To: design. Subject: kick-off, desktop chat robot for schools

A regional education service is tendering for a small tracked desktop chat robot for lessons in speech, vision and programming. We want to offer 300 a year. It talks, shows a face or a clock, drives about a desk and streams video. Its head must also work alone as a desk assistant.

Needs:
- Fit the schools' charging trolleys: compartments 90 mm wide, 95 mm long and 100 mm high. Mass 220 g at most.
- Charge on the trolley's Qi pads, which lie flush in the shelves; the receiving coil may lie 2.5 mm above the pad at most. Head and base must each also charge by USB-C.
- 3.7 V nominal and 2.2 W on average, shared evenly by head and base. Run 1.5 hours on a charge, head alone included.
- Cross a 1.2 m desk in 30 seconds, turn on the spot, drive over a 10 degree ramp and follow a dark printed line.
- The head comes off by hand without tools, but the base must not drop when a child lifts the robot by its head.
- Take a 50 N push down on the middle of the head. A 10 N poke from the side must not get a finger or a cable into the track loops.
- Hear and answer a voice at 1 m.
- Survive 50 °C, switched off, behind a sunny window.

The software fixes two modules: a display of 31.5 x 33.7 x 2 mm with a lit area 27.7 mm square, and a camera 8.5 mm square.

The tender asks for five years of repair by school technicians with small hand tools. Batteries and running parts must change without soldering or cutting.

This is a middle-priced product. We are a small 3D-printing and electronics workshop. We can't carry injection tooling at this volume, and two people assemble everything by hand.

# The design

**What the numbers ask of the tracks**

I size the drive at the mass limit, 220 g or 2.2 N. On a 10 degree ramp each track pulls 0.19 N. At a drive radius of 10.4 mm that is 2 mN m a wheel. Turning on the spot is harder, because the tracks scrub sideways. With a friction of 1 and axles 54 mm apart, the scrubbing moment is 2.2 × 54 / 4 = 30 N mm. Tracks 60.6 mm apart then pull 0.49 N each, or 5 mN m a wheel. With something added for bending the belt and speeding up, I ask for 10 mN m.

An N20 gearmotor wound for 100 rpm at 6 V turns at 62 rpm on 3.7 V. It gives 30 mN m steadily and stalls at 74, while its gears bear 250, so a stalled track can't strip them. One turn moves the belt 65 mm, so the robot runs at up to 67 mm/s.

**Two motors that don't fit end to end**

A motor with its terminals is 27 mm long. Two on one axle need 54 mm plus two 2 mm walls, a 58 mm hull. Wheels and gaps add 37.6 mm, which makes 95.6 mm against a limit of 90. So I stagger them: the left motor drives the rear wheel and the right motor the front one. The hull is then 41 mm wide and the robot 78.6 mm. The base cell, 10 x 25 x 37 mm, lies between the motors, with the drive board above it.

The drive wheels hang on the motor shafts. The 50 N push and the robot's own weight put 13 N on each wheel, 10.8 mm beyond the start of the shaft's flat. That is 140 N mm on a D section of 2.0 mm³, or 70 MPa, which steel takes easily. An outboard bearing would need a frame outside the tracks, which would stand in the way of a belt change. A plastic thread wouldn't hold a set screw for five years, so the screw runs in a captive lock nut in the hub and bears on the flat.

Each idler turns on a 4 mm shoulder screw. Its shoulder seats on a brass insert in the hull, so no plastic is clamped and the joint can't creep loose. Hub and washer leave 0.6 mm of end play.

**Belts without tension**

A tight smooth belt would drive by friction, but its pull would load the motors' bushes all the time. I give the belt 40 inner teeth that run in 15 grooves of each wheel, and mould it in its running outline. The upper run is arched by 3.6 mm, which leaves 0.6 mm of length in hand. Flanges 1.1 mm high keep the belt on. To go on, its teeth must climb both flanges, 2π × 2.3 = 14.5 mm on a 168 mm loop, under 9%. Natural rubber takes that by hand, so a technician changes a belt without tools.

A flat plate closes each loop from the side, 0.8 mm clear of belt and flanges. A stalk inside the loop carries it on the hull.

**A coil within 2.5 mm of the shelf**

Inside the hull the coil would lie 7 mm up, on a floor whose underside is at 5 mm. Lowering the whole floor would leave 2 mm at most under the full length of the hull. I hang a shallow tray under the middle of the floor instead. Its own floor is 0.5 mm thick. With the tray at 2.0 mm the coil would lie at exactly 2.5, and any robot that came out higher would miss the limit. I allow a spread of 0.2 mm for the belt's thickness and 0.1 each for wheel, axle height and tray, 0.5 in all. So the tray hangs at 1.5 mm and the coil lies at 2.0, which costs 0.5 mm of ground clearance. The nose keeps its 5 mm.

**A head that leaves and comes back**

The head needs 1.1 W × 1.5 h = 1.65 W h of its own. One large cell in the head could feed both halves, but the motor current would then cross the dock's contacts. So each half has a cell: 0.5 Ah in the head and 0.8 Ah in the base.

A mechanical latch would need a release and more parts. I use a bought four-contact magnetic connector that carries 5 V, ground and two serial lines. It stands 1.2 mm above the deck and enters a recess in the head, whose walls take side loads off the pins. The magnets hold about 5 N, an estimate still to be tested, and the base weighs about 1.4 N.

The display's pocket ends 2.9 mm below the head's top, so an 8.5 mm camera can't sit above it inside the box. Raising the whole head would reach the same height with more plastic. A tab 12 mm wide and 9 mm high holds the camera alone.

Behind the face lie the smoked cover, display, foam, an inner frame, the cell and the head board. The board's sockets face the rear, so USB-C socket and switch open through the rear cover and every lead is plugged from behind. Four 16 mm screws go through cover and board into the frame's posts and clamp all three.

**Making 300 a year**

The shells, wheels and small mechanical pieces are printed in ABS. PLA prints more easily but softens near 60 °C, too close to the window sill. Each piece gets a flat face for the build plate: the head its face, the lower hull its floor, the upper hull its seam. Most walls are 2 mm, with 0.2 mm of play a side at most printed fits. The 600 belts justify one simple two-part compression mould. Face cover, touch pads, foams and gaskets are cut from sheet by laser.

**Assembly, leads and repair**

The lower hull takes inserts, coil tray, line sensors, motors, side plates, cell and drive board. The upper hull follows with dock, lights and antenna, then wheels and belts. The head is filled lying on its face. No cable crosses a turning joint. Leads to the upper hull and rear cover lie in loops, so that these open before they are unplugged. A lead that brings a supply to a board has a plug that no other lead there has. The two motors' plugs are alike, and so are those of speaker and microphone, so a technician must watch these pairs.

The coil tray is notched round the four hull screws and can stay on. For the base cell a technician undoes those four screws and two on the board; for the head cell, four in the cover. Both cells unplug and peel off foam tape.

**Check against the brief**

- Size: met, 78.6 x 82.4 x 90 mm over wheels, belts, stern ribs and camera tab, in a compartment of 90 x 95 x 100.
- Mass: met by estimate, 192.9 g.
- Qi height: met on nominal sizes, 2.0 mm, but not shown for every robot, as 2.0 + 0.5 = 2.5 mm with all the spread that I allow leaves nothing over. The spread is to be measured on printed pieces and belts, because a robot that comes out more than 0.5 mm higher misses the limit, and the tray would have to hang lower. Charging by pad and by USB-C is to be tested on the bench.
- Run time: met with new cells. The head has 1.85 W h / 1.1 W = 1.7 h and the base 2.7 h. An aged head cell will fall short first: below 1.65 / 1.85 = 89% of its capacity it misses the 1.5 h and must be changed.
- Desk in 30 s: met. At 3.3 V and 10 mN m it still makes about 50 mm/s, or 24 s.
- Turning on the spot: met, 10 mN m asked and 30 given.
- Ramp: the climb is met, but a sharp crest is missed. It rises 27 × tan 5° = 2.4 mm between the wheels, presses the belts against the side plates after 0.8 and touches the tray at 1.5, so ramps need a gently rounded top. The coil's height forbids a higher tray, so I ask the buyer: can the ramps' tops be rounded to a radius of at least 27² / (2 × 0.8) = 456 mm?
- Line following: to be tested, with sensors about 6 mm above the desk.
- Lifting by the head: met if the magnets hold their 5 N. The price is that undocking takes a second hand on the base.
- 50 N push: shafts met, and idler axles too, with 13 × 9.8 / 1.045 = 122 MPa in the 2.2 mm neck of a 12.9 screw. A 20 mm strip of the head's roof sees 50 × 37 / 8 / 13.3 = 17 MPa if the walls hold its ends rigidly, but 35 if they let them turn, which is about all that printed ABS bears. So the walls' stiffness is to be worked out before release, and the roof thickened or ribbed if they give too much. The roof, the gearbox bushes and the idlers' inserts are to be tested.
- 10 N poke: met on the plate itself. The plate gives a few tenths of a millimetre at its corners, and the belt's teeth run 2 mm behind it. Beside the free upper run it isn't shown, since a poke there may push the soft belt aside and widen the 0.8 mm gap. That needs a trial with finger and cable, and a guard over the gap if either gets in.
- Voice at 1 m: to be tested. The microphone faces rearward, below the speaker in the rear cover, and that is its weak spot.
- 50 °C: met for the ABS, which softens near 100 °C; the cells' storage limit is to be confirmed.
- Display and camera: both fit. The 31 x 30.3 mm window shows the whole lit area if the display's lower border is at least 3.3 mm, which is to be confirmed.
- Repair: met with small cross and hex drivers, as we supply spare motors and cells with their plugs on.
- Price: not costed.

One more compromise remains: a head 41 mm wide can't give its radio antenna 15 mm of free space all round, so range needs a trial in a classroom.

The model that follows can't be released before the buyer's answer on the ramps. A no would mean a new layout of tracks and coil with 2.4 mm free between the wheels, which the model doesn't have.

design.py (build123d, millimetres) builds the pieces and their assembly, and ends with product, the parts list, where each made piece names the folder of its shop programs. Its other words: bodies: what moves as one, the first standing still; joins: how the copies of a body hold; joints: a tree, each at 0 in the pose drawn; holds_by: the pair that keeps a setting, or hand, or load; loose: taken away before the rest moves; couples: gears, screws, belts and cables; rolls: how it runs on the floor; cables: drawn only; order: each copy with the way it comes from, and how far; show: about six seconds of the product at work; along: threaded on before the wire is fixed; in_place: wound, tied or threaded where it sits; yearly: how many are made in a year; spec: the ratings, loads, sizes and flows of such a product; drives: what moves each axis. Part 1 of 2:

FILE: design.py
"""Tracked desktop AI chat robot: a talking head docked on a hull between two rubber tracks.

The face looks to -y, so the robot's own left is +x. Hull and head shells have their origin on the desk under the dock.
"""
import functools
import math

from build123d import *


# ---- General
WALL = 2
FIT = 0.2  # play a side between printed pieces
PILOT_D, CLEAR_D, SINK_D = 1.6, 2.3, 4.4  # holes for 2 mm thread-forming screws
SUNK_HEAD, SPIGOT_H = 4, 1
BOSS_D = 5
PCB_T = 1.2

# ---- Tracks
AXLE_Y, TRACK_X = 27, 30.3
SEAT_D, FLANGE_D, WHEEL_W = 19, 21.2, 18
FLANGE_LAND, FLANGE_CONE = 0.7, 0.9
BELT_T, BELT_W, BOW = 1.6, 14.6, 3.6
LUGS, LUG_H, LUG_L, LUG_W, LUG_TOP, LUG_PHASE = 20, 2.3, 4.8, 13.2, 7, 0.8
TEETH, GROOVES = 40, 15  # inner teeth of the belt and their grooves in a wheel
TOOTH_H, TOOTH_ROOT, TOOTH_TIP, TOOTH_W = 1.2, 2, 1.2, 6
SPOKES, SPOKE_W, POCKET_D, HUB_D, POCKET_H, CAP_D = 6, 1.4, 17, 10, 4, 7.6
AXLE_Z = SEAT_D / 2 + BELT_T + LUG_H
WHEEL_X = TRACK_X - WHEEL_W / 2
BOW_R = (AXLE_Y**2 + BOW**2) / (2 * BOW)
BOW_ANGLE = math.asin(AXLE_Y / BOW_R)
PITCH_R = (AXLE_Y + BOW_R * BOW_ANGLE) / (math.pi * (TEETH / GROOVES - 1))
FILLER_SUNK, FILLER_GAP, FILLER_R = 0.3, 0.8, 1  # a filler's plate lies just behind the belt's edge, clear of belt and flanges
FILLER_X = TRACK_X + BELT_W / 2 - FILLER_SUNK
TENON_X, TENON_Y, TENON_W, TENON_L, TENON_LOW, TENON_TOP = 16.1, 5, 4.8, 7.3, 9.4, 15  # hold a filler in the hull
STALK_L, STALK_H, STALK_R, STALK_ROOT, TENON_LEAD = 20, 8.8, 2, 1.2, 0.6  # carries the plate, low inside the loop

# ---- Hull
HULL_W, HULL_L, HULL_R, KEEL = 41, 80, 2.4, 1.3
FLOOR_Z, SEAM_Z, CREASE_Z, DECK_Z, DECK_FRONT = 5, 17.8, 26, 38, -21
DECK_REAR, STERN_Z, STERN_R = 21, 28, 7
PAD_W, PAD_L, PAD_H, PAD_UP, PAD_R, PAD_TAPER, PAD_BLEND = 34, 16, 3.2, 13, 4, 35, 1.2
BUMPER_X, BUMPER_W, BUMPER_H, BUMPER_LOW, BUMPER_TOP = 15.6, 2.4, 2, 14, 25  # ribs on the stern that guard switch and socket
SIDE_X, END_Y, SOLE_Z = HULL_W / 2 - WALL, HULL_L / 2 - WALL, FLOOR_Z + WALL
SLOPE_ANGLE = math.atan2(DECK_Z - CREASE_Z, DECK_FRONT + HULL_L / 2)
SLOPE = Plane((0, -HULL_L / 2, CREASE_Z), (1, 0, 0), (0, -math.sin(SLOPE_ANGLE), math.cos(SLOPE_ANGLE)))
STERN_ANGLE = math.atan2(DECK_Z - STERN_Z, HULL_L / 2 - DECK_REAR)
STERN_SLOPE = Plane((0, DECK_REAR, DECK_Z), (1, 0, 0), (0, math.sin(STERN_ANGLE), math.cos(STERN_ANGLE)))
BAY_X = 13  # half width of the bay for cell and board
LIP_T, LIP_H = 1.2, 1.6
HULL_SCREW_X, HULL_SCREW_Y, HULL_SCREW_Z = 16.2, 11, 14.8
NUT_AF, NUT_HEX, NUT_T, NUT_COLLAR, M3_CLEAR = 5.5, 2.4, 4, 5.2, 3.3  # ISO 10511 M3 lock nuts

# ---- Drives: N20 gearmotors, staggered; shoulder screws as idler axles
MOTOR_W, MOTOR_H, MOTOR_GEARS, MOTOR_CAN, MOTOR_TAG = 12, 10, 9, 15, 4
SHAFT_D, SHAFT_FLAT, SHAFT_L = 3, 2.5, 10
GRUB_L, GRUB_Z, GRUB_NUT_R = 6, 3.8, 6.5  # ISO 4026 M3 set screw on the shaft's flat
BUSH_D, BUSH_H, MOTOR_THREADS = 4, 0.8, 9
CHEEK_L = 9.4
FACE_SCREW_L, FACE_CLEAR, FACE_SINK_D, FACE_SINK, HEAD_RELIEF = 3, 2, 3.6, 0.4, 1.6  # ISO 7045 M1.6 screws, 1.4 deep in the gearbox's face
AXLE_D, AXLE_L, AXLE_THREAD, AXLE_PLAY = 4, 12, 7, 0.6
WASHER_D, WASHER_BORE, WASHER_T = 9, 4.3, 0.8  # nylon M4
INSERT_D, INSERT_L = 4, 5.7  # M3 heat-set insert
IDLER_BORE = AXLE_D + FIT

# ---- Base electrics
COIL_D, COIL_BORE, COIL_T, FERRITE_D, FERRITE_T, RECTIFIER_W, RECTIFIER_L = 30, 16, 0.8, 31, 0.4, 24, 10
COIL_Z, TRAY_FLOOR = 2, 0.5  # Qi: a receiver's coil lies 2.5 above the charging pad at most; 0.5 of it is left for spread in print and belt
TRAY_FRONT, TRAY_REAR, TRAY_R, TRAY_EDGE, TRAY_SCREW_X, TRAY_SCREW_Y, TRAY_SINK = -28.5, 23, 3, 1, 15.5, 18.6, 0.2
TRAY_BORE = 0.5  # sinks the screws' heads deeper, so that their threads reach far enough into the hull
TRAY_CLEAR, TRAY_SLOT = 2.6, 0.5  # ISO 273 coarse holes; the rear spigot's seat is longer by this each way
RISER_X, COIL_LEAD_Y, LEAD_SLOT_L, LEAD_SLOT_W = 16, -17.1, 5.7, 4.2  # the leads from below pass the drive board's edge here
FOAM_W, FOAM_L, FOAM_T = 20, 26, 1
ANTENNA_L, ANTENNA_W, ANTENNA_T, ANTENNA_X, ANTENNA_DOWN = 20, 6, 0.3, 2, 5.2
BASE_CELL, HEAD_CELL, CELL_GUARD = (10, 25, 37), (8, 25, 32), 4  # thick, wide, long with the protection board
DRIVE_PCB_Z, DRIVE_PCB_FRONT, DRIVE_PCB_REAR, DRIVE_SCREW_X, WING_W = 20.6, -33, 38.6, 15.5, 7
LINE_PCB_W, LINE_PCB_L, LINE_PCB_T, LINE_Y, LINE_EYE_X, LINE_PITCH = 17.4, 4.4, 1, -35.6, 5.3, 1.1
LED_BAR_L, LED_BAR_W, LED_BAR_T, LED_PITCH = 33, 5, 0.8, 10
USB_W, USB_H, USB_L, USB_TALL = 8.94, 3.2, 7.3, 10.5  # USB Type-C receptacles
PORT_W, PORT_H, PANEL_T = 9.4, 3.7, 1.2
SWITCH_L, SWITCH_W, SWITCH_H, SWITCH_PITCH, SWITCH_TRAVEL = 8.5, 3.7, 3.5, 2.5, 2
LEVER_X, LEVER_Y, BASE_LEVER, HEAD_LEVER = 2, 1.5, 4, 5
SLIDER_L, SLIDER_W, SLIDER_H, SLIDER_FOOT, SLIDER_TOE, SLIDER_PLAY = 4.6, 4, 6.4, 2.6, 3, 0.3
BASE_USB, BASE_SWITCH, BASE_LAMP, BASE_MODULE, LAMP_HOLE = (5.5, 36.15), (-7, 35.5), (-1.2, 36.8), (-2.8, -24.5), 2
TRAY_Z, RECTIFIER_Y = COIL_Z - TRAY_FLOOR, -FERRITE_D / 2
PORT_Z = DRIVE_PCB_Z + PCB_T + USB_H / 2

# ---- Dock: four-contact magnetic spring-pin connector
DOCK_L, DOCK_W, DOCK_PITCH, DOCK_PROUD, DOCK_MAGNET_X, DOCK_MAGNET_D = 21, 5, 2.54, 1.2, 7.8, 4
DOCK_FLANGE, DOCK_FLANGE_T, DOCK_TAIL = 1.2, 1, 1.5
DOCK_Z = DECK_Z + DOCK_PROUD
DOCK_MALE_H, DOCK_FEMALE_H = DOCK_PROUD + WALL + DOCK_FLANGE_T, WALL - DOCK_PROUD + DOCK_FLANGE_T + 1

# ---- Head
HEAD_W, HEAD_H, HEAD_D, HEAD_R, EDGE_R, FACE_Y = 41, 43, 42, 3, 2, -20
WINDOW_W, WINDOW_H, WINDOW_Z, BEZEL_T = 31, 30.3, 61.9, 1
TAB_W, TAB_H, TAB_D, TAB_R, TAB_ROOT, LENS_D, LENS_Z = 12, 9, 10, 2.5, 1.5, 4.3, 84.3
EAR_D, EAR_END, EAR_H, EAR_R, EAR_Y, EAR_BLEND = 23, 15.4, 6.3, 5, -1, 1.5
HEAD_TOP, HEAD_Z, BACK_Y = DECK_Z + HEAD_H, DECK_Z + HEAD_H / 2, FACE_Y + HEAD_D - WALL
ROOM_W, ROOM_H = HEAD_W - 2 * WALL, HEAD_H - 2 * WALL

# ---- Inside the head
GLASS_W, GLASS_H, GLASS_T = 33, 34.4, 1
LCD_W, LCD_H, LCD_T, LCD_FOOT = 31.5, 33.7, 2, 43.5  # 1.54 inch panel
CAMERA_W, CAMERA_L, CAMERA_NOSE, CAMERA_WALL, CAMERA_PAD_W, CAMERA_PAD_T = 8.5, 5.2, 0.8, 1.4, 8, 1
WEDGE_T, WEDGE_TIP, WEDGE_RAMP, WEDGE_H, WEDGE_FOOT_W, WEDGE_FOOT_L, WEDGE_FOOT_T = 1.3, 0.7, 1.5, 9, 17, 5.6, 1.6
FOAM_SQUEEZE = 0.3  # of its thickness
FRAME_T, POST_D, POST_X, POST_Z, RAIL_H, FRAME_SCREW_Y = 1.9, 4.8, 15.5, 16.5, 7, -1
HEAD_PCB_Y, HEAD_PCB_PLAY, TOP_NOTCH_W, LOW_NOTCH_W, NOTCH_H, FLEX_WAY = 11.2, 0.3, 23, 14, 2, 13
HEAD_USB, HEAD_SWITCH, HEAD_LAMP, MIC_V, SPEAKER_V = (11.3, -9.2), (-11.3, -9.2), (-3, -5.2), -14.8, 5  # from the head's middle
SPEAKER_W, SPEAKER_H, SPEAKER_T, SPEAKER_R, GASKET_W, GASKET_T = 20, 14, 4, 3, 2, 0.5
GRILLE_SLOTS, GRILLE_PITCH, GRILLE_W, GRILLE_L = 5, 3.3, 1.7, 9
MIC_D, MIC_H, MIC_PITCH, MIC_RING_D, MIC_RING_T, MIC_GRIP, MIC_HOLE = 4, 1.5, 1.7, 7, 2, 0.6, 2
TOUCH_D, TOUCH_T, TOUCH_X = 10, 0.3, 9.5
HEAD_CELL_Z, COVER_SINK, FRAME_SINK = 60, 1.8, 0.4
LCD_Y = FACE_Y + BEZEL_T + GLASS_T
FRAME_Y = LCD_Y + LCD_T + FOAM_T * (1 - FOAM_SQUEEZE)
CAMERA_Y = FACE_Y + CAMERA_WALL
WEDGE_Y = CAMERA_Y + CAMERA_L + CAMERA_PAD_T * (1 - FOAM_SQUEEZE)
EAR_FLOOR_X = HEAD_W / 2 + EAR_H - WALL

# ---- Keyed plugs. Series: pitch, socket length beyond the pins, depth, height, height with the plug
SERIES = {"SH": (1, 3, 2.9, 4.25, 6.3), "GH": (1.25, 4.5, 4.25, 4.05, 7.3), "PH": (2, 6, 5, 6.6, 8.6)}
FPC_D, FPC_H = 4.4, 2  # 0.5 mm flex sockets
# Sockets on their boards: series, ways, x, y, turn, on the top side
DRIVE_SOCKETS = {
    "cell": ("PH", 2, -9.3, 17, 90, True),
    "left motor": ("SH", 2, -10.3, 27, 90, True),
    "right motor": ("SH", 2, 10.3, -21.5, 270, True),
    "coil": ("GH", 2, 9.8, -13.9, 270, True),  # another series than the motors' beside it
    "line": ("SH", 5, -7.5, -8.5, 0, True),
    "lights": ("SH", 3, 1, -8.5, 0, True),
    "dock": ("SH", 4, 2, 13, 0, True),
}
HEAD_SOCKETS = {  # all on the rear side, where they are reached with the board in place
    "dock": ("SH", 4, 13.6, -2.8, 0, False),
    "cell": ("SH", 3, 14.1, 3.4, 0, False),
    "touch": ("SH", 5, 13.8, 9.6, 0, False),
    "speaker": ("SH", 2, -9.6, -15.4, 0, False),
    "microphone": ("SH", 2, 9.6, -15.4, 0, False),
}
EMPTY_WAY = {"base line": 5, "head cell": 2, "head touch": 1}  # a way more than the lead has wires, so that it fits no other socket
FLEX_SOCKETS = {"display": ("FPC", 12, 0, -10.3, 0, False), "camera": ("FPC", 24, 0, 10.5, 180, False)}

LOW = (Align.CENTER, Align.CENTER, Align.MIN)
HIGH = (Align.CENTER, Align.CENTER, Align.MAX)
CUT = Mode.SUBTRACT
SIDES = (1, -1)
DOCK_XS = [DOCK_PITCH * (i - 1.5) for i in range(4)]
POSTS = [(sx * POST_X, HEAD_Z + sz * POST_Z) for sx in SIDES for sz in SIDES]
HULL_SCREWS = [(sx * HULL_SCREW_X, sy * HULL_SCREW_Y) for sx in SIDES for sy in SIDES]
TRAY_SCREWS = [(s * TRAY_SCREW_X, s * TRAY_SCREW_Y) for s in SIDES]
FACE_SCREWS = [(s, s * AXLE_Y + e * MOTOR_THREADS / 2) for s in SIDES for e in SIDES]


# ---- Features
def block(xs, ys, zs, mode=Mode.ADD):
    """A box between two values on each axis."""
    with Locations(tuple(sum(span) / 2 for span in (xs, ys, zs))):
        Box(*(abs(b - a) for a, b in (xs, ys, zs)), mode=mode)


def rod(d, start, way, length, mode=Mode.ADD):
    """A boss or a hole that runs from a point along a direction."""
    with Locations(Plane(start, z_dir=way)):
        Cylinder(d / 2, length, align=LOW, mode=mode)


def funnel(d_wide, d_narrow, start, way):
    """A countersink or lead-in of 90 degrees."""
    with Locations(Plane(start, z_dir=way)):
        Cone(d_wide / 2, d_narrow / 2, (d_wide - d_narrow) / 2, align=LOW, mode=CUT)


def pilot(start, way, depth):
    """The hole that a thread-forming screw cuts into, with its lead-in."""
    rod(PILOT_D, start, way, depth, CUT)
    funnel(PILOT_D + 0.6, PILOT_D, start, way)


def bridging_steps(at, hole, span, step):
    """Two steps in a pocket's roof, which let the printer bridge round a hole in it."""
    with Locations(at):
        Box(hole, span, step, align=LOW, mode=CUT)
        Box(hole, hole, 2 * step, align=LOW, mode=CUT)


def nut_slot(plane, mouth):
    """The slot for a lock nut that bears on the plane and comes in along the plane's x from so far away."""
    half = NUT_AF / 2 + 0.15
    corner = half / math.cos(math.radians(30))
    with BuildPart() as slot:
        with BuildSketch(plane):
            Polygon((-corner, 0), (-corner / 2, -half), (mouth, -half), (mouth, half), (-corner / 2, half), align=None)
        extrude(amount=NUT_T + 0.3)
    return slot.part


def facing(y, x=0, z=0):
    """A sketch plane across the robot whose normal points forward."""
    return Plane((x, y, z), (1, 0, 0), (0, -1, 0))


# ---- Hull
@functools.cache
def hull_body(wall=0):
    """The hull's outer body, or the room inside it."""
    half = HULL_L / 2
    with BuildPart() as body:
        with BuildSketch(Plane.YZ) as side:
            Polygon((-half, FLOOR_Z), (half, FLOOR_Z), (half, STERN_Z), (DECK_REAR, DECK_Z), (DECK_FRONT, DECK_Z), (-half, CREASE_Z), align=None)
            fillet(side.vertices().filter_by(lambda v: v.X > 0 and v.Y > SEAM_Z), STERN_R)
            fillet(side.vertices().filter_by(lambda v: v.X < 0 and v.Y > SEAM_Z), HULL_R + 0.2)
            if wall:
                offset(amount=-wall)
        extrude(amount=HULL_W / 2 - wall, both=True)
        if not wall:
            fillet([e for e in body.edges() if abs(e.center().X) > HULL_W / 2 - 0.1 and e.center().Z > SOLE_Z], HULL_R)
            chamfer(body.edges().group_by(Axis.Z)[0], KEEL)
            root, crest = half - 1.5, half + BUMPER_H
            for s in SIDES:  # bumpers
                with BuildSketch(Plane.YZ.offset(s * BUMPER_X)) as rib:
                    Polygon((root, BUMPER_LOW - 4.5), (crest, BUMPER_LOW), (crest, BUMPER_TOP), (root, BUMPER_TOP + 2.5), align=None)
                    fillet(rib.vertices().group_by(Axis.X)[-1], 1.5)
                extrude(amount=BUMPER_W / 2, both=True)
    return body.part


def stern_openings():
    """The openings for the USB socket, the switch's lever and the charge lamp, half in each hull."""
    with BuildSketch(facing(HULL_L / 2)) as openings:
        with Locations((BASE_USB[0], PORT_Z)):
            RectangleRounded(PORT_W, PORT_H, 1.3)
        with Locations((BASE_SWITCH[0], DRIVE_PCB_Z + PCB_T + SWITCH_W / 2)):
            Rectangle(LEVER_X + SWITCH_TRAVEL + 1, LEVER_Y + 1)
        with Locations((BASE_LAMP[0], PORT_Z - 0.4)):
            Rectangle(LAMP_HOLE - 0.4, LAMP_HOLE)
    return openings.sketch


def lip(xs, ys):
    """A lug above the seam that locates the upper hull, with a lead-in."""
    with BuildPart() as lug:
        block(xs, ys, (SEAM_Z, SEAM_Z + LIP_H))
        chamfer(lug.edges().group_by(Axis.Z)[-1], 0.4)
    add(lug.part)


def make_lower_hull():
    pocket_y, cheek_x, can_x = MOTOR_W / 2 + 0.15, SIDE_X - CHEEK_L, SIDE_X - MOTOR_GEARS - MOTOR_CAN
    with BuildPart() as hull:
        add(hull_body())
        split(bisect_by=Plane.XY.offset(SEAM_Z), keep=Keep.BOTTOM)
        add(hull_body(WALL), mode=CUT)
        for s in SIDES:
            axle = s * AXLE_Y
            # motor pocket: a bed with a shoulder behind the can, cheeks at the gearbox, a boss for the coil tray
            block((s * (can_x - 1.8), s * SIDE_X), (axle - pocket_y, axle + pocket_y), (SOLE_Z, AXLE_Z - 2.8))
            block((s * cheek_x, s * SIDE_X), (axle - s * (pocket_y + 1.3), s * END_Y), (SOLE_Z, SEAM_Z))
            block((s * BAY_X, s * SIDE_X), (s * (TRAY_SCREW_Y - BOSS_D / 2), axle), (SOLE_Z, SEAM_Z))
            block((s * (cheek_x - 0.1), s * SIDE_X), (axle - pocket_y, axle + pocket_y), (AXLE_Z - MOTOR_H / 2, SEAM_Z), CUT)
            with BuildSketch(Plane((s * cheek_x, axle, AXLE_Z), (0, 1, 0), (-s, 0, 0))):
                Circle(MOTOR_W / 2 + 0.1)
                Rectangle(MOTOR_W + 1, MOTOR_H, mode=Mode.INTERSECT)
            extrude(amount=cheek_x - can_x + 0.15, mode=CUT)
            rod(BUSH_D + 0.3, (s * SIDE_X, axle, AXLE_Z), (s, 0, 0), WALL, CUT)
            block((s * SIDE_X, s * HULL_W / 2), (axle - BUSH_D / 2 - 0.15, axle + BUSH_D / 2 + 0.15), (AXLE_Z, SEAM_Z), CUT)
            # idler boss with a hole for the axle's insert, and a lip in the corner
            block((-s * BAY_X, -s * SIDE_X), (axle - s * 4.5, s * END_Y), (SOLE_Z, SEAM_Z))
            rod(INSERT_D, (-s * HULL_W / 2, axle, AXLE_Z), (s, 0, 0), HULL_W / 2 - BAY_X, CUT)
            funnel(INSERT_D + 0.6, INSERT_D, (-s * HULL_W / 2, axle, AXLE_Z), (s, 0, 0))
            # post under the board, where its plugs are pushed in
            block((-s * (BAY_X - 2), -s * (BAY_X + 1)), (axle - s * 7.8, axle - s * 3.6), (SOLE_Z, SEAM_Z))
            block((-s * (BAY_X - 2), -s * (BAY_X + 1)), (axle - s * 7.8, axle - s * 6), (SEAM_Z, DRIVE_PCB_Z))
            lip((-s * (BAY_X + 1), -s * (SIDE_X - FIT)), (s * (END_Y - 5), s * (END_Y - FIT)))
            # side block: holds the filler, carries a lip and the board
            block((s * BAY_X, s * SIDE_X), (-HULL_SCREW_Y - 3.2, HULL_SCREW_Y + 3.2), (SOLE_Z, SEAM_Z))
            lip((s * (SIDE_X - FIT - 2), s * (SIDE_X - FIT)), (-2.8, 2.8))
            block((s * BAY_X, s * (BAY_X + 1)), (-8, 8), (SEAM_Z, SEAM_Z + 2))  # keeps the screw heads from the cell
            rod(BOSS_D, (s * DRIVE_SCREW_X, 0, SEAM_Z), (0, 0, 1), DRIVE_PCB_Z - SEAM_Z)
            pilot((s * DRIVE_SCREW_X, 0, DRIVE_PCB_Z), (0, 0, -1), 8)
            for y in (-TENON_Y, TENON_Y):
                block((s * BAY_X, s * HULL_W / 2), (y - TENON_W / 2 - FIT, y + TENON_W / 2 + FIT), (TENON_LOW - FIT, TENON_TOP), CUT)
                rod(CLEAR_D, (s * TENON_X, y, TENON_TOP), (0, 0, 1), SEAM_Z - TENON_TOP, CUT)
                bridging_steps((s * TENON_X, y, TENON_TOP), CLEAR_D + 0.1, TENON_W + 2 * FIT, 0.4)
        for x, y in HULL_SCREWS:
            rod(CLEAR_D, (x, y, FLOOR_Z), (0, 0, 1), SEAM_Z - FLOOR_Z, CUT)
            rod(SINK_D, (x, y, FLOOR_Z), (0, 0, 1), HULL_SCREW_Z - FLOOR_Z, CUT)
        for s, y in FACE_SCREWS:  # the N20's two M1.6 threads, 9 apart
            rod(FACE_CLEAR, (s * HULL_W / 2, y, AXLE_Z), (-s, 0, 0), WALL, CUT)
            rod(FACE_SINK_D, (s * HULL_W / 2, y, AXLE_Z), (-s, 0, 0), FACE_SINK, CUT)
        # seats for the coil tray's spigots: the round one places it, and a slot that points at that one keeps it square
        slotted, plain = TRAY_SCREWS
        rod(BOSS_D + FIT, (*plain, FLOOR_Z), (0, 0, 1), SPIGOT_H + FIT, CUT)
        with BuildSketch(Plane((*slotted, FLOOR_Z), (*slotted, 0), (0, 0, 1))):
            SlotCenterToCenter(2 * TRAY_SLOT, BOSS_D + FIT)
        extrude(amount=SPIGOT_H + FIT, mode=CUT)
        for x, y in TRAY_SCREWS:
            chamfer(hull.faces().sort_by(Axis.Z)[0].inner_wires().sort_by_distance((x, y, FLOOR_Z))[0].edges(), 0.3)
            rod(PILOT_D, (x, y, FLOOR_Z), (0, 0, 1), 7, CUT)
            bridging_steps((x, y, FLOOR_Z + SPIGOT_H + FIT), PILOT_D + 0.1, BOSS_D - FIT, 0.2)
        with Locations((SIDE_X - FIT - LEAD_SLOT_L / 2, COIL_LEAD_Y, FLOOR_Z)):  # passes the coil's lead and its plug
            Box(LEAD_SLOT_L, LEAD_SLOT_W, WALL, align=LOW, mode=CUT)
        # windows and a solder relief for the line sensors
        for s in SIDES:
            block((s * (LINE_EYE_X - 3), s * (LINE_EYE_X + 3)), (LINE_Y - 1.7, LINE_Y + 1.7), (FLOOR_Z, SOLE_Z), CUT)
        block((-LINE_EYE_X, LINE_EYE_X), (LINE_Y - 1, LINE_Y + 1), (SOLE_Z - 1.4, SOLE_Z), CUT)
        block((LINE_PCB_W / 2 + FIT, BAY_X), (-END_Y, LINE_Y + 1), (SOLE_Z, SOLE_Z + 2))
        # stern panel, with a ledge and a rib under the board's end
        block((-BAY_X - 2 * FIT, BAY_X + 2 * FIT), (END_Y, HULL_L / 2), (SEAM_Z - 1, DRIVE_PCB_Z))
        block((-BAY_X - 2 * FIT, BAY_X + 2 * FIT), (HULL_L / 2 - PANEL_T, HULL_L / 2), (DRIVE_PCB_Z, PORT_Z))
        block((-2, 0), (END_Y - 4, END_Y), (SOLE_Z, DRIVE_PCB_Z))
        extrude(stern_openings(), amount=WALL, mode=CUT)
    return hull.part


def make_upper_hull():
    with BuildPart() as hull:
        add(hull_body())
        split(bisect_by=Plane.XY.offset(SEAM_Z), keep=Keep.TOP)
        chamfer(hull.edges().group_by(Axis.Z)[0], 0.3)
        # the raised pad
        with BuildSketch(SLOPE):
            with Locations((0, PAD_UP)):
                RectangleRounded(PAD_W, PAD_L, PAD_R)
        extrude(amount=PAD_H, taper=PAD_TAPER)
        fillet(hull.faces().filter_by(SLOPE).sort_by(Axis(SLOPE.origin, SLOPE.z_dir))[0].inner_wires()[0].edges(), PAD_BLEND)
        fillet(hull.faces().filter_by(SLOPE).sort_by(Axis(SLOPE.origin, SLOPE.z_dir))[-1].edges(), 2.5)
        add(hull_body(WALL), mode=CUT)
        with BuildSketch(SLOPE.offset(PAD_H - WALL)):
            with Locations((0, PAD_UP)):
                RectangleRounded(PAD_W - 6, PAD_L - 7, 1.5)
        extrude(amount=-PAD_H - 1, mode=CUT)
        for x, y in HULL_SCREWS:
            rod(BOSS_D, (x, y, SEAM_Z), (0, 0, 1), DECK_Z - WALL - SEAM_Z)
            block((x, math.copysign(SIDE_X, x)), (y - BOSS_D / 2, y + BOSS_D / 2), (SEAM_Z, DECK_Z - WALL))
            pilot((x, y, SEAM_Z), (0, 0, 1), 6.5)
        with BuildSketch(Plane.XY.offset(DECK_Z)):  # for the dock connector
            SlotOverall(DOCK_L + 2 * FIT, DOCK_W + 2 * FIT)
        extrude(amount=-WALL, mode=CUT)
        block((-BAY_X - 3 * FIT, BAY_X + 3 * FIT), (END_Y - 1, HULL_L / 2), (SEAM_Z, PORT_Z + FIT), CUT)  # for the stern panel
        extrude(stern_openings(), amount=WALL + 1, mode=CUT)
    return hull.part


def make_coil_tray():
    """Carries the charging receiver under the hull's floor, near the pad and away from the cell."""
    with BuildPart() as tray:
        with BuildSketch(Plane.XY.offset(TRAY_Z)):
            with Locations((0, TRAY_FRONT)):
                RectangleRounded(HULL_W - 2 * KEEL, TRAY_REAR - TRAY_FRONT, TRAY_R, align=(Align.CENTER, Align.MIN))
        extrude(amount=FLOOR_Z - TRAY_Z)
        chamfer(tray.edges().group_by(Axis.Z)[0], TRAY_EDGE)
        with BuildSketch(Plane.XY.offset(TRAY_Z)):  # notches let the hull's screws and their driver pass
            with Locations(*[(x + math.copysign(SINK_D / 2, x), y) for x, y in HULL_SCREWS]):
                SlotOverall(2 * SINK_D, SINK_D)
        extrude(amount=FLOOR_Z - TRAY_Z, mode=CUT)
        with BuildSketch(Plane.XY.offset(COIL_Z)):  # pocket for coil, rectifier and lead
            Circle(FERRITE_D / 2 + FIT)
            with Locations((0, RECTIFIER_Y - RECTIFIER_L - FIT)):
                Rectangle(RECTIFIER_W + 2 * FIT, RECTIFIER_L + FERRITE_D / 2, align=(Align.CENTER, Align.MIN))
            with Locations((0, COIL_LEAD_Y)):
                Rectangle(RISER_X + 0.6, LEAD_SLOT_W, align=(Align.MIN, Align.CENTER))
        extrude(amount=FLOOR_Z - COIL_Z, mode=CUT)
        for x, y in TRAY_SCREWS:
            rod(BOSS_D, (x, y, FLOOR_Z), (0, 0, 1), SPIGOT_H)
        chamfer(tray.edges().group_by(Axis.Z)[-1], 0.3)
        for x, y in TRAY_SCREWS:
            rod(TRAY_CLEAR, (x, y, TRAY_Z), (0, 0, 1), FLOOR_Z + SPIGOT_H - TRAY_Z, CUT)
            rod(SUNK_HEAD + 2 * TRAY_SINK, (x, y, TRAY_Z), (0, 0, 1), TRAY_BORE, CUT)
            funnel(SUNK_HEAD + 2 * TRAY_SINK, TRAY_CLEAR, (x, y, TRAY_Z + TRAY_BORE), (0, 0, 1))
    return tray.part


# ---- Tracks
@functools.cache
def track_line(r):
    """The loop at radius r round both axles, clockwise from the start of the bowed upper run."""
    x, y = AXLE_Y + r * math.sin(BOW_ANGLE), r * math.cos(BOW_ANGLE)
    with BuildLine() as line:
        ThreePointArc((-x, y), (0, r + BOW), (x, y))
        ThreePointArc((x, y), (AXLE_Y + r, 0), (AXLE_Y, -r))
        Line((AXLE_Y, -r), (-AXLE_Y, -r))
        ThreePointArc((-AXLE_Y, -r), (-AXLE_Y - r, 0), (-x, y))
    return line.wire()


def track_face(r):
    face = Face(track_line(r))
    return face if face.normal_at().Z > 0 else -face


def stations(count):
    """Even places on the belt's pitch line, each with y pointing out of the loop."""
    line = track_line(PITCH_R)
    return [Plane(line @ u, line % u, (0, 0, 1)) for u in ((k / count + LUG_PHASE / LUGS) % 1 for k in range(count))]


def make_track_belt():
    """Moulded in its running outline, so that the upper run keeps its bow with nothing under it. Its teeth carry the drive."""
    seat = SEAT_D / 2
    back, land, root = seat + BELT_T - PITCH_R, seat - PITCH_R, 0.35
    flare = root * (LUG_W - LUG_TOP) / 2 / LUG_H
    foot, top, crown = LUG_W / 2 + flare, LUG_TOP / 2 - flare, back + LUG_H + root
    with BuildPart() as lug:
        with BuildSketch(Plane.ZY):
            Polygon((-foot, back - root), (foot, back - root), (top, crown), (-top, crown), align=None)
        extrude(amount=LUG_L / 2, both=True)
    with BuildPart() as tooth:
        with BuildSketch():
            Polygon((-TOOTH_TIP / 2, land - TOOTH_H), (TOOTH_TIP / 2, land - TOOTH_H), (TOOTH_ROOT / 2, land + 0.1), (-TOOTH_ROOT / 2, land + 0.1), align=None)
        extrude(amount=TOOTH_W / 2, both=True)
    inside, outside, tread = track_face(seat), track_face(seat + BELT_T), track_face(seat + BELT_T + LUG_H)
    lugs, teeth = stations(LUGS), stations(TEETH)
    with BuildPart() as belt:
        with BuildSketch():
            add(outside)
            add(inside, mode=CUT)
        extrude(amount=BELT_W / 2, both=True)
        with Locations(*lugs):
            add(lug.part)
        extrude(tread, amount=BELT_W, both=True, mode=Mode.INTERSECT)  # the lugs' crowns follow the loop
        with Locations(*teeth):
            add(tooth.part)
    return belt.part


@functools.cache
def wheel_body():
    """A flanged, grooved and spoked wheel with its inner face on z = 0."""
    seat, rim, step = SEAT_D / 2, FLANGE_D / 2, FLANGE_LAND + FLANGE_CONE
    with BuildPart() as wheel:
        with BuildSketch(Plane.XZ):
            Polygon((0, 0), (rim, 0), (rim, FLANGE_LAND), (seat, step), (seat, WHEEL_W - step), (rim, WHEEL_W - FLANGE_LAND), (rim, WHEEL_W), (0, WHEEL_W), align=None)
        revolve(axis=Axis.Z)
        with BuildSketch(Plane.XY.offset(WHEEL_W / 2)):
            with PolarLocations(seat, GROOVES):
                tip, mouth, deep = TOOTH_TIP / 2 + 0.2, TOOTH_ROOT / 2 + 0.4, TOOTH_H + 0.2
                Polygon((-deep, -tip), (0.1, -mouth), (0.1, mouth), (-deep, tip), align=None)
        extrude(amount=TOOTH_W / 2 + 0.5, both=True, mode=CUT)
        with BuildSketch(Plane.XY.offset(WHEEL_W)):  # spokes
            Circle(POCKET_D / 2 - 0.2)
            Circle(HUB_D / 2, mode=CUT)
            with PolarLocations(POCKET_D / 2, SPOKES):
                Rectangle(POCKET_D - 2, SPOKE_W, mode=CUT)
        extrude(amount=-POCKET_H, mode=CUT)
        rod(POCKET_D + 1, (0, 0, WHEEL_W), (0, 0, -1), 0.6, CUT)
        rod(CAP_D, (0, 0, WHEEL_W), (0, 0, -1), WHEEL_X + WHEEL_W - (HULL_W / 2 + AXLE_L - AXLE_PLAY), CUT)
    return wheel.part


GRUB_NUT_SEAT = Plane((0, GRUB_NUT_R, GRUB_Z), (0, 0, -1), (0, -1, 0))


def make_drive_wheel():
    with BuildPart() as wheel:
        add(wheel_body())
        with BuildSketch():  # slides on the N20's 3 mm D shaft
            Circle((SHAFT_D + FIT) / 2)
            with Locations((0, SHAFT_FLAT - SHAFT_D / 2 + FIT / 2)):
                Rectangle(SHAFT_D, 1, align=(Align.CENTER, Align.MIN), mode=CUT)
        extrude(amount=SIDE_X + SHAFT_L - WHEEL_X, mode=CUT)
        funnel(SHAFT_D + 0.6, SHAFT_D - 1.2, (0, 0, 0), (0, 0, 1))
        with BuildSketch(Plane.XZ):  # a groove clears the heads of the motor's screws
            with Locations((MOTOR_THREADS / 2, 0)):
                Polygon((-HEAD_RELIEF, 0), (HEAD_RELIEF, 0), (0, HEAD_RELIEF), align=None)
        revolve(axis=Axis.Z, mode=CUT)
        # a set screw in a captive lock nut bears on the flat; the belt covers its hole
        add(nut_slot(GRUB_NUT_SEAT, GRUB_Z), mode=CUT)
        rod(M3_CLEAR, (0, 0, GRUB_Z), (0, 1, 0), FLANGE_D / 2, CUT)
    return wheel.part


def make_idler_wheel():
    with BuildPart() as wheel:
        add(wheel_body())
        rod(IDLER_BORE, (0, 0, 0), (0, 0, 1), WHEEL_W, CUT)  # runs on the axle's shoulder
        funnel(AXLE_D + 1, IDLER_BORE, (0, 0, 0), (0, 0, 1))
    return wheel.part


def make_side_filler():
    """A flat plate that closes the track's loop without touching the belt, on a stalk whose shoulder lies on z = 0 at the hull."""
    back, stalk_y = FILLER_X - HULL_W / 2 - WALL, (TENON_LOW + TENON_TOP) / 2 - AXLE_Z
    loop = track_face(SEAT_D / 2 - FILLER_GAP)
    with BuildPart() as filler:
        with BuildSketch(Plane.XY.offset(back)) as plate:
            add(loop)
            Rectangle(2 * AXLE_Y, 2 * FLANGE_D, mode=Mode.INTERSECT)
            with Locations((-AXLE_Y, 0), (AXLE_Y, 0)):
                Circle(FLANGE_D / 2 + FILLER_GAP, mode=CUT)
            fillet(plate.vertices().filter_by(lambda v: abs(v.Y) > SEAT_D / 4), FILLER_R)
        extrude(amount=WALL)
        chamfer(filler.edges().group_by(Axis.Z)[-1], 0.2)
        with BuildSketch():  # the stalk
            with Locations((0, stalk_y)):
                RectangleRounded(STALK_L, STALK_H, STALK_R)
        extrude(amount=back)
        fillet(filler.faces().filter_by(Plane.XY).sort_by(Axis.Z)[1].inner_wires()[0].edges(), STALK_ROOT)
        with BuildSketch():  # hollow between the tenons
            with Locations((0, stalk_y)):
                Rectangle(2 * TENON_Y - TENON_W, TENON_TOP - TENON_LOW)
        extrude(amount=back, mode=CUT)
        for x in (-TENON_Y, TENON_Y):
            block((x - TENON_W / 2, x + TENON_W / 2), (TENON_LOW - AXLE_Z, TENON_TOP - AXLE_Z), (-TENON_L, 0))
        chamfer(filler.edges().group_by(Axis.Z)[0], TENON_LEAD)
        for x in (-TENON_Y, TENON_Y):
            pilot((x, TENON_TOP - AXLE_Z, TENON_X - HULL_W / 2), (0, -1, 0), TENON_TOP - TENON_LOW)
    return filler.part


# ---- Head
def ear(wall=0):
    """Both ears as one body of revolution, or the hollow in them."""
    side, tip = HEAD_W / 2, HEAD_W / 2 + EAR_H - wall
    foot, end = EAR_D / 2 - wall * 1.2, EAR_END / 2 - wall * 0.55
    with BuildPart() as ears:
        with BuildSketch(Plane.XY.offset(WINDOW_Z)) as section:
            with Locations((0, EAR_Y)):
                Polygon((-tip, 0), (tip, 0), (tip, end), (side, foot), (-side, foot), (-tip, end), align=None)
            fillet(section.vertices().filter_by(lambda v: abs(v.Y - EAR_Y - end) < 0.01), EAR_R - wall * 1.2)
        revolve(axis=Axis((0, EAR_Y, WINDOW_Z), (1, 0, 0)))
    return ears.part


def make_head_shell():
    ears, hollows = ear(), ear(WALL)
    with BuildPart() as shell:
        with BuildSketch(facing(BACK_Y, z=HEAD_Z)):
            RectangleRounded(HEAD_W, HEAD_H, HEAD_R)
        extrude(amount=BACK_Y - FACE_Y)
        # camera tab
        block((-TAB_W / 2, TAB_W / 2), (FACE_Y, FACE_Y + TAB_D), (HEAD_TOP, HEAD_TOP + TAB_H))
        fillet(shell.edges().filter_by(Axis.Y).group_by(Axis.Z)[-1], TAB_R)
        fillet([e for e in shell.edges() if abs(e.center().Y - FACE_Y - TAB_D) < 0.01 and e.center().Z > HEAD_TOP + 1], EDGE_R)
        fillet([e for e in shell.edges() if abs(e.center().Z - HEAD_TOP) < 0.01 and abs(e.center().X) < TAB_W and FACE_Y + 1 < e.center().Y < 0], TAB_ROOT)
        fillet(shell.faces().sort_by(Axis.Y)[0].edges(), EDGE_R)
        # ears
        add(ears)
        fillet([e for e in shell.edges().filter_by(GeomType.CIRCLE) if abs(e.radius - EAR_D / 2) < 0.01], EAR_BLEND)
        # room, and the pocket for face cover and display
        with BuildSketch(facing(BACK_Y, z=HEAD_Z)):
            RectangleRounded(ROOM_W, ROOM_H, HEAD_R - WALL)
        extrude(amount=BACK_Y - (LCD_Y + LCD_T), mode=CUT)
        chamfer(shell.faces().sort_by(Axis.Y)[-1].inner_wires()[0].edges(), 0.4)
        add(hollows, mode=CUT)
        block((-GLASS_W / 2 - FIT, GLASS_W / 2 + FIT), (FACE_Y + BEZEL_T, LCD_Y + LCD_T), (LCD_FOOT - FIT, LCD_FOOT + GLASS_H + FIT), CUT)
        # window and lens hole
        with BuildSketch(facing(FACE_Y + BEZEL_T, z=WINDOW_Z)):
            RectangleRounded(WINDOW_W, WINDOW_H, 0.5)
        extrude(amount=BEZEL_T, mode=CUT)
        rod(LENS_D, (0, FACE_Y, LENS_Z), (0, 1, 0), CAMERA_WALL, CUT)
        # the camera slides up a channel into the tab
        with BuildSketch(facing(CAMERA_Y, z=LENS_Z + CAMERA_W / 2 + FIT)):
            RectangleRounded(CAMERA_W + 2 * FIT, CAMERA_W + 4, 0.8, align=(Align.CENTER, Align.MAX))
        extrude(amount=CAMERA_Y - WEDGE_Y - WEDGE_T, mode=CUT)
        chamfer(shell.edges().filter_by(Axis.X).sort_by_distance((0, WEDGE_Y + WEDGE_T, HEAD_TOP - WALL))[0], 0.5)
        # underside: the dock's recess and two sunk screws for the frame
        with BuildSketch(Plane.XY.offset(DECK_Z)):
            SlotOverall(DOCK_L + 2 * FIT, DOCK_W + 2 * FIT)
        extrude(amount=WALL, mode=CUT)
        chamfer(shell.faces().sort_by(Axis.Z)[0].inner_wires()[0].edges(), 0.4)
        for s in SIDES:
            rod(CLEAR_D, (s * POST_X, FRAME_SCREW_Y, DECK_Z), (0, 0, 1), WALL, CUT)
            funnel(SUNK_HEAD + 2 * FRAME_SINK, CLEAR_D, (s * POST_X, FRAME_SCREW_Y, DECK_Z), (0, 0, 1))
    return shell.part


def make_camera_wedge():
    """Slides up behind the camera and squeezes its pad."""
    with BuildPart() as wedge:
        block((-WEDGE_FOOT_W / 2, WEDGE_FOOT_W / 2), (0, WEDGE_FOOT_L), (-WEDGE_FOOT_T, 0))
        chamfer(wedge.edges().filter_by(Axis.X).group_by(Axis.Z)[0].sort_by(Axis.Y)[-1], 0.6)
        with BuildSketch(Plane.YZ):
            Polygon((0, 0), (WEDGE_T, 0), (WEDGE_T, WEDGE_H), (WEDGE_T - WEDGE_TIP, WEDGE_H), (0, WEDGE_H - WEDGE_RAMP), align=None)
        extrude(amount=CAMERA_PAD_W / 2, both=True)
    return wedge.part


def make_inner_frame():
    """Presses the display into its pocket, keeps the camera's wedge up, and carries the cell and the board."""
    floor, front, shelf = DECK_Z + WALL, HEAD_PCB_Y - PCB_T, HEAD_TOP - WALL - WEDGE_FOOT_T - FIT
    with BuildPart() as frame:
        with BuildSketch(facing(FRAME_Y, z=HEAD_Z)):
            RectangleRounded(ROOM_W - 2 * FIT, ROOM_H - 2 * FIT, 1.5)
            with Locations((0, -ROOM_H / 2)):  # passes the dock and the display's flex
                RectangleRounded(DOCK_L + 4, 12, 1, mode=CUT)
            with Locations((0, ROOM_H / 2)):  # passes the camera's flex and the wedge's foot
                Rectangle(FLEX_WAY, 7, mode=CUT)
                Rectangle(DOCK_L + 4, 2 * (WEDGE_FOOT_T + FIT), mode=CUT)
            with Locations((0, ROOM_H / 2)):  # passes the touch pads
                Rectangle(2 * TOUCH_X + TOUCH_D + 1, 1.6, mode=CUT)
        extrude(amount=-FRAME_T)
        for x, z in POSTS:
            rod(POST_D, (x, FRAME_Y, z), (0, 1, 0), front - FRAME_Y)
        for s in SIDES:  # rails on the head's floor
            block((s * (POST_X - 2.6), s * (POST_X + 2.6)), (FRAME_Y, FRAME_SCREW_Y + 3.6), (floor, floor + RAIL_H))
            pilot((s * POST_X, FRAME_SCREW_Y, floor), (0, 0, 1), RAIL_H)
        for s in SIDES:  # fingers under the wedge's foot
            block((s * FLEX_WAY / 2, s * (WEDGE_FOOT_W / 2 + 0.5)), (FRAME_Y, WEDGE_Y + WEDGE_FOOT_L - 1), (shelf - WALL, shelf))
        for x, z in POSTS:
            pilot((x, front, z), (0, -1, 0), 7)
    return frame.part


def make_rear_cover():
    """Closes the head and clamps its board on the frame's posts."""
    outer = BACK_Y + WALL
    with BuildPart() as cover:
        with BuildSketch(facing(outer, z=HEAD_Z)):
            RectangleRounded(HEAD_W, HEAD_H, HEAD_R)
        extrude(amount=WALL)
        chamfer(cover.faces().sort_by(Axis.Y)[-1].edges(), 1.2)
        with BuildSketch(facing(BACK_Y, z=HEAD_Z)):  # lip with a pad in each corner
            RectangleRounded(ROOM_W - 2 * FIT, ROOM_H - 2 * FIT, 1.5)
            RectangleRounded(ROOM_W - 2 * (FIT + LIP_T), ROOM_H - 2 * (FIT + LIP_T), 0.5, mode=CUT)
            with GridLocations(2 * POST_X, 2 * POST_Z, 2, 2):
                Circle(SINK_D / 2 + 1)
            with Locations((0, MIC_V)):  # seat of the microphone's gasket
                Circle(MIC_RING_D / 2 + 1.1)
                Circle(MIC_RING_D / 2, mode=CUT)
            RectangleRounded(ROOM_W - 2 * FIT, ROOM_H - 2 * FIT, 1.5, mode=Mode.INTERSECT)
            with Locations(HEAD_SWITCH):  # room for the slider's toe
                Rectangle(SLIDER_L + SWITCH_TRAVEL + 2 * (SLIDER_TOE + 1), SLIDER_W + 2 * SLIDER_PLAY, mode=CUT)
        extrude(amount=LIP_H)
        with BuildSketch(facing(BACK_Y, z=HEAD_Z + SPEAKER_V)):  # ribs that locate the speaker
            with GridLocations(0, SPEAKER_H + 2 * FIT + LIP_T, 1, 2):
                Rectangle(SPEAKER_W - 2 * SPEAKER_R - 2, LIP_T)
            with GridLocations(SPEAKER_W + 2 * FIT + LIP_T, 0, 2, 1):
                Rectangle(LIP_T, SPEAKER_H - 2 * SPEAKER_R)
        extrude(amount=LIP_H)
        for x, z in POSTS:
            rod(POST_D, (x, BACK_Y, z), (0, -1, 0), BACK_Y - HEAD_PCB_Y)
            rod(CLEAR_D, (x, outer, z), (0, -1, 0), outer - HEAD_PCB_Y, CUT)
            rod(SINK_D, (x, outer, z), (0, -1, 0), COVER_SINK, CUT)
        with BuildSketch(facing(outer, z=HEAD_Z)):
            with Locations((0, SPEAKER_V)):
                with GridLocations(GRILLE_PITCH, 0, GRILLE_SLOTS, 1):
                    SlotOverall(GRILLE_L, GRILLE_W, rotation=90)
            with Locations(HEAD_USB):
                RectangleRounded(PORT_W, PORT_H, 1.3)
            with Locations(HEAD_SWITCH):
                Rectangle(SLIDER_L + SWITCH_TRAVEL + 2 * SLIDER_PLAY, SLIDER_W + 2 * SLIDER_PLAY)
            with Locations((0, MIC_V)):
                Circle(MIC_HOLE / 2)
            with Locations(HEAD_LAMP):
                Circle(LAMP_HOLE / 2)
        extrude(amount=WALL, mode=CUT)
    return cover.part


def make_switch_slider():
    """Sits on the head switch's lever and leads a finger's force into the cover, behind which its two toes keep it."""
    with BuildPart() as slider:
        Box(SLIDER_L, SLIDER_W, SLIDER_H, align=LOW)
        chamfer(slider.edges().group_by(Axis.Z)[-1], 0.6)
        Box(SLIDER_L + 2 * SLIDER_TOE, SLIDER_W, SLIDER_FOOT, align=LOW)
        Box(LEVER_X + FIT, LEVER_Y + FIT, SLIDER_FOOT, align=LOW, mode=CUT)
        chamfer(slider.faces().sort_by(Axis.Z)[0].inner_wires()[0].edges(), 0.3)
    return slider.part


# ---- Pieces cut from sheet
def make_face_cover():
    """Smoked acrylic in front of the display."""
    with BuildPart() as cover:
        with BuildSketch():
            RectangleRounded(GLASS_W, GLASS_H, 1)
        extrude(amount=GLASS_T)
    return cover.part


def make_touch_pad():
    """A capacitive electrode behind the shell."""
    with BuildPart() as pad:
        Cylinder(TOUCH_D / 2, TOUCH_T, align=LOW)
    return pad.part


def make_foam_pad():
    """Self-adhesive foam under each cell and behind the display."""
    with BuildPart() as pad:
        with BuildSketch():
            RectangleRounded(FOAM_W, FOAM_L, 2)
        extrude(amount=FOAM_T)
    return pad.part


def make_camera_pad():
    """Stuck on the camera beforehand."""
    with BuildPart() as pad:
        with BuildSketch():
            RectangleRounded(CAMERA_PAD_W, CAMERA_PAD_W, 1)
        extrude(amount=CAMERA_PAD_T)
    return pad.part


def make_speaker_gasket():
    """Foam tape, which holds and seals the speaker by the adhesive on its two faces."""
    with BuildPart() as gasket:
        with BuildSketch():
            RectangleRounded(SPEAKER_W, SPEAKER_H, SPEAKER_R)
            RectangleRounded(SPEAKER_W - 2 * GASKET_W, SPEAKER_H - 2 * GASKET_W, SPEAKER_R - GASKET_W, mode=CUT)
        extrude(amount=GASKET_T)
    return gasket.part


def make_microphone_gasket():
    """Grips the capsule and seals it to the sound hole."""
    with BuildPart() as gasket:
        Cylinder(MIC_RING_D / 2, MIC_RING_T, align=LOW)
        Cylinder((MIC_D - MIC_GRIP) / 2, MIC_RING_T, align=LOW, mode=CUT)
    return gasket.part


# ---- Circuit boards
def switch_holes(at):
    with Locations(at):
        with GridLocations(SWITCH_PITCH, 0, 3, 1):
            Circle(0.45, mode=CUT)


def make_drive_board():
    with BuildPart() as board:
        with BuildSketch() as outline:
            with Locations((0, DRIVE_PCB_FRONT)):
                Rectangle(2 * BAY_X, DRIVE_PCB_REAR - DRIVE_PCB_FRONT, align=(Align.CENTER, Align.MIN))
            Rectangle(2 * (SIDE_X - 0.3), WING_W)
            fillet(outline.vertices(), 1)
            with GridLocations(2 * DRIVE_SCREW_X, 0, 2, 1):
                Circle(1.1, mode=CUT)
            switch_holes(BASE_SWITCH)
        extrude(amount=PCB_T)
    return board.part

def make_head_board():
    with BuildPart() as board:
        with BuildSketch() as outline:
            Rectangle(ROOM_W - 2 * HEAD_PCB_PLAY, ROOM_H - 2 * HEAD_PCB_PLAY)
            for s, wide in ((1, TOP_NOTCH_W), (-1, LOW_NOTCH_W)):  # flexes and leads go round the edge to the rear
                with Locations((0, s * (ROOM_H / 2 - HEAD_PCB_PLAY))):
                    Rectangle(wide, 2 * NOTCH_H, mode=CUT)
            fillet(outline.vertices(), 0.9)
            with GridLocations(2 * POST_X, 2 * POST_Z, 2, 2):
                Circle(1.1, mode=CUT)
            switch_holes(HEAD_SWITCH)
        extrude(amount=PCB_T)
    return board.part


def make_line_sensor_board():
    with BuildPart() as board:
        with BuildSketch():
            RectangleRounded(LINE_PCB_W, LINE_PCB_L, 0.5)
            with GridLocations(LINE_PITCH, 0, 4, 1):
                Circle(0.25, mode=CUT)
        extrude(amount=LINE_PCB_T)
    return board.part


# ---- Bought units
def make_gearmotor():
    """N20 with its open gearbox; the face lies on z = 0."""
    end = -MOTOR_GEARS - MOTOR_CAN
    with BuildPart() as motor:
        Box(MOTOR_W, MOTOR_H, 1.5, align=HIGH)  # front plate
        with Locations((0, 0, 1 - MOTOR_GEARS)):
            Box(MOTOR_W, MOTOR_H, 1, align=HIGH)
        for s in SIDES:  # posts between the plates
            rod(2, (s * (MOTOR_W / 2 - 1.1), s * (1.1 - MOTOR_H / 2), -0.5), (0, 0, -1), MOTOR_GEARS - 1)
        rod(5.8, (-1.8, -1.8, 0.8 - MOTOR_GEARS), (0, 0, 1), 3.2)  # a middle gear
        Cylinder(BUSH_D / 2, BUSH_H, align=LOW)
        Cylinder(SHAFT_D / 2 + 0.03, 4, mode=CUT)
        with GridLocations(MOTOR_THREADS, 0, 2, 1):
            Cylinder(0.8, 4, mode=CUT)
        with BuildSketch(Plane.XY.offset(-MOTOR_GEARS)):
            Circle(MOTOR_W / 2)
            Rectangle(MOTOR_W + 1, MOTOR_H, mode=Mode.INTERSECT)
        extrude(amount=-MOTOR_CAN)
        rod(5, (0, 0, end), (0, 0, -1), 1)  # rear bearing
        with Locations((-MOTOR_TAG, 0, end), (MOTOR_TAG, 0, end)):
            Box(0.4, 1.8, 3, align=HIGH)  # terminals
    return motor.part


def make_gearmotor_shaft():
    with BuildPart() as shaft:
        rod(SHAFT_D, (0, 0, -4.5), (0, 0, 1), SHAFT_L + 4.5)
        block((-SHAFT_D, SHAFT_D), (SHAFT_FLAT - SHAFT_D / 2, SHAFT_D), (BUSH_H + 0.2, SHAFT_L), CUT)
        with BuildSketch(Plane.XY.offset(-4.5)):
            Circle(3.3)
            with PolarLocations(3.5, 22):
                Rectangle(0.9, 0.5)  # teeth of the last gear
        extrude(amount=2.8)
    return shaft.part


def make_idler_axle():
    """Shoulder screw; the shoulder's end lies on z = 0."""
    with BuildPart() as screw:
        rod(7, (0, 0, AXLE_L), (0, 0, 1), 3)
        chamfer(screw.edges().group_by(Axis.Z)[-1], 0.3)
        with BuildSketch(Plane.XY.offset(AXLE_L + 3)):
            RegularPolygon(1, 6, major_radius=False)
        extrude(amount=-1.5, mode=CUT)
        Cylinder(AXLE_D / 2, AXLE_L, align=LOW)
        Cylinder(1.1, 1.5, align=HIGH)
        rod(3, (0, 0, -1.5), (0, 0, -1), AXLE_THREAD - 1.5)
        chamfer(screw.edges().group_by(Axis.Z)[0], 0.3)
    return screw.part


def make_axle_washer():
    with BuildPart() as washer:
        Cylinder(WASHER_D / 2, WASHER_T, align=LOW)
        Cylinder(WASHER_BORE / 2, WASHER_T, align=LOW, mode=CUT)
    return washer.part


def make_axle_insert():
    with BuildPart() as insert:
        Cylinder(INSERT_D / 2, INSERT_L, align=HIGH)
        Cylinder(1.5, INSERT_L, align=HIGH, mode=CUT)
    return insert.part


def make_lock_nut():
    with BuildPart() as nut:
        with BuildSketch():
            RegularPolygon(NUT_AF / 2, 6, major_radius=False)
        extrude(amount=NUT_HEX)
        Cylinder(NUT_COLLAR / 2, NUT_T, align=LOW)
        chamfer(nut.edges().group_by(Axis.Z)[-1], 0.4)
        Cylinder(1.5, NUT_T, align=LOW, mode=CUT)
    return nut.part


def make_set_screw():
    with BuildPart() as screw:
        Cylinder(1.5, GRUB_L, align=HIGH)
        chamfer(screw.edges().group_by(Axis.Z)[0], 0.35)
        with BuildSketch():
            RegularPolygon(0.75, 6, major_radius=False)
        extrude(amount=-2.3, mode=CUT)
    return screw.part


def cross_recess(top, wide=2):
    with Locations((0, 0, top)):
        Box(wide, wide / 4, 0.8, align=HIGH, mode=CUT)
        Box(wide / 4, wide, 0.8, align=HIGH, mode=CUT)


def make_pan_screw(length):
    with BuildPart() as screw:
        with BuildSketch(Plane.XZ):
            Polygon((0, -length), (0.2, -length), (1, 1.6 - length), (1, 0), (1.9, 0), (1.9, 0.95), (1.3, 1.65), (0, 1.65), align=None)
        revolve(axis=Axis.Z)
        cross_recess(1.65)
    return screw.part


def make_motor_screw():
    with BuildPart() as screw:
        with BuildSketch(Plane.XZ):
            Polygon((0, -FACE_SCREW_L), (0.6, -FACE_SCREW_L), (0.8, 0.2 - FACE_SCREW_L), (0.8, 0), (1.6, 0), (1.6, 0.6), (1, 1.3), (0, 1.3), align=None)
        revolve(axis=Axis.Z)
        cross_recess(1.3, 1.6)
    return screw.part


def make_sunk_screw():
    with BuildPart() as screw:
        with BuildSketch(Plane.XZ):
            Polygon((0, -8), (0.6, -8), (1, -7.2), (1, -1), (SUNK_HEAD / 2, 0), (0, 0), align=None)
        revolve(axis=Axis.Z)
        cross_recess(0)
    return screw.part


def make_cell(size):
    """A lithium pouch with a flat side on z = 0, centred with its protection board, which lies at +y."""
    thick, wide, long = size
    with BuildPart() as cell:
        block((-wide / 2, wide / 2), (-long / 2, long / 2 - CELL_GUARD), (0, thick))
        fillet(cell.edges().filter_by(Axis.Y), 2)
    return cell.part


def make_cell_guard(size):
    thick, wide, long = size
    with BuildPart() as guard:
        block((0.75 - wide / 2, wide / 2 - 0.75), (long / 2 - CELL_GUARD, long / 2), (0.1 * thick, 0.9 * thick))
        fillet(guard.edges().filter_by(Axis.X), 0.7)
    return guard.part


def make_charging_coil():
    with BuildPart() as coil:
        Cylinder(COIL_D / 2, COIL_T, align=LOW)
        Cylinder(COIL_BORE / 2, COIL_T, align=LOW, mode=CUT)
    return coil.part


def make_coil_ferrite():
    with BuildPart() as ferrite:
        with BuildSketch(Plane.XY.offset(COIL_T)):
            Circle(FERRITE_D / 2)
            Rectangle(RECTIFIER_W / 2, FERRITE_D / 2, align=(Align.CENTER, Align.MAX))  # tab to the rectifier
        extrude(amount=FERRITE_T)
    return ferrite.part


def make_coil_rectifier():
    with BuildPart() as rectifier:
        block((-RECTIFIER_W / 2, RECTIFIER_W / 2), (RECTIFIER_Y - RECTIFIER_L, RECTIFIER_Y), (0, COIL_T + FERRITE_T))
    return rectifier.part


def make_antenna():
    """A printed foil whose adhesive face lies on z = 0."""
    with BuildPart() as antenna:
        Box(ANTENNA_L, ANTENNA_W, ANTENNA_T, align=HIGH)
    return antenna.part


def make_light_bar():
    """Three colour LEDs on a strip whose front lies on z = 0."""
    with BuildPart() as bar:
        Box(LED_BAR_L, LED_BAR_W, LED_BAR_T, align=HIGH)
        with GridLocations(LED_PITCH, 0, 3, 1):
            Box(3.5, 3.5, 1.5, align=LOW)
    return bar.part


def make_dock_body(high, flange):
    """One half of the dock connector, its mating face on z = 0 and its flange so far behind."""
    with BuildPart() as body:
        with BuildSketch():
            SlotOverall(DOCK_L, DOCK_W)
        extrude(amount=-high)
        with BuildSketch(Plane.XY.offset(-flange)):
            SlotOverall(DOCK_L + 2 * DOCK_FLANGE, DOCK_W + 2 * DOCK_FLANGE)
        extrude(amount=-DOCK_FLANGE_T)
        with GridLocations(2 * DOCK_MAGNET_X, 0, 2, 1):
            Cylinder(DOCK_MAGNET_D / 2, 2, align=HIGH, mode=CUT)
        with GridLocations(DOCK_PITCH, 0, 4, 1):
            Cylinder(0.75, high, align=HIGH, mode=CUT)
    return body.part


def make_dock_magnet():
    with BuildPart() as magnet:
        Cylinder(DOCK_MAGNET_D / 2, 2, align=HIGH)
    return magnet.part


def make_dock_contact(high):
    """A spring pin or the pad that it presses on, with its solder tail."""
    with BuildPart() as contact:
        Cylinder(0.75, high, align=HIGH)
        Cylinder(0.4, high + DOCK_TAIL, align=HIGH)
    return contact.part


def make_display():
    """The glass looks to +z from z = 0; the lower edge lies on y = 0."""
    with BuildPart() as display:
        block((-LCD_W / 2, LCD_W / 2), (0, LCD_H), (-LCD_T, 0))
    return display.part


def make_camera():
    """The lens barrel's shoulder lies on z = 0."""
    with BuildPart() as camera:
        with BuildSketch(Plane.XY.offset(-CAMERA_L)):
            RectangleRounded(CAMERA_W, CAMERA_W, 0.8)
        extrude(amount=2.5)
        Cylinder(3.5, CAMERA_L, align=HIGH)
        Cylinder(LENS_D / 2 - 0.1, CAMERA_NOSE, align=LOW)
        funnel(2.4, 1.6, (0, 0, CAMERA_NOSE), (0, 0, -1))
    return camera.part


def make_speaker():
    """A box speaker with its rim on z = 0."""
    with BuildPart() as speaker:
        with BuildSketch():
            RectangleRounded(SPEAKER_W, SPEAKER_H, SPEAKER_R)
        extrude(amount=-SPEAKER_T)
        with BuildSketch():
            SlotOverall(SPEAKER_W - 2 * GASKET_W, SPEAKER_H - 2 * GASKET_W)
        extrude(amount=-0.8, mode=CUT)
    return speaker.part


def make_microphone():
    """The capsule's back lies on z = 0."""
    with BuildPart() as capsule:
        Cylinder(MIC_D / 2, MIC_H, align=LOW)
        fillet(capsule.edges().group_by(Axis.Z)[-1], 0.25)
        rod(2.6, (0, 0, MIC_H), (0, 0, 1), 0.2)  # dust cloth
        with GridLocations(MIC_PITCH, 0, 2, 1):
            Cylinder(0.45, 0.2, align=HIGH)
    return capsule.part


def plug_nose(series, ways, grip=0):
    """The outline that plug and socket share, with its key; the plug is a little wider."""
    pitch, more, deep, _, _ = SERIES[series]
    with BuildSketch() as nose:
        Rectangle(pitch * (ways - 1) + more - 1.2 + grip, deep - 1.2 + grip)
        with Locations((0, deep / 2 - 0.6)):
            Rectangle(0.8, 0.6)
    return nose.sketch


def make_socket(series, ways):
    pitch, more, deep, high, _ = SERIES[series]
    nose = plug_nose(series, ways)
    with BuildPart() as socket:
        Box(pitch * (ways - 1) + more, deep, high, align=LOW)
        with BuildSketch(Plane.XY.offset(1.2)):
            add(nose)
        extrude(amount=high, mode=CUT)
    return socket.part


def make_plug(series, ways):
    pitch, more, deep, high, mated = SERIES[series]
    nose = plug_nose(series, ways, 0.04)
    with BuildPart() as plug:
        with Locations((0, 0, high)):
            Box(pitch * (ways - 1) + more - 0.4, deep - 0.4, mated - high, align=LOW)
        with BuildSketch(Plane.XY.offset(1.2)):
            add(nose)
        extrude(amount=high - 1.2)
    return plug.part
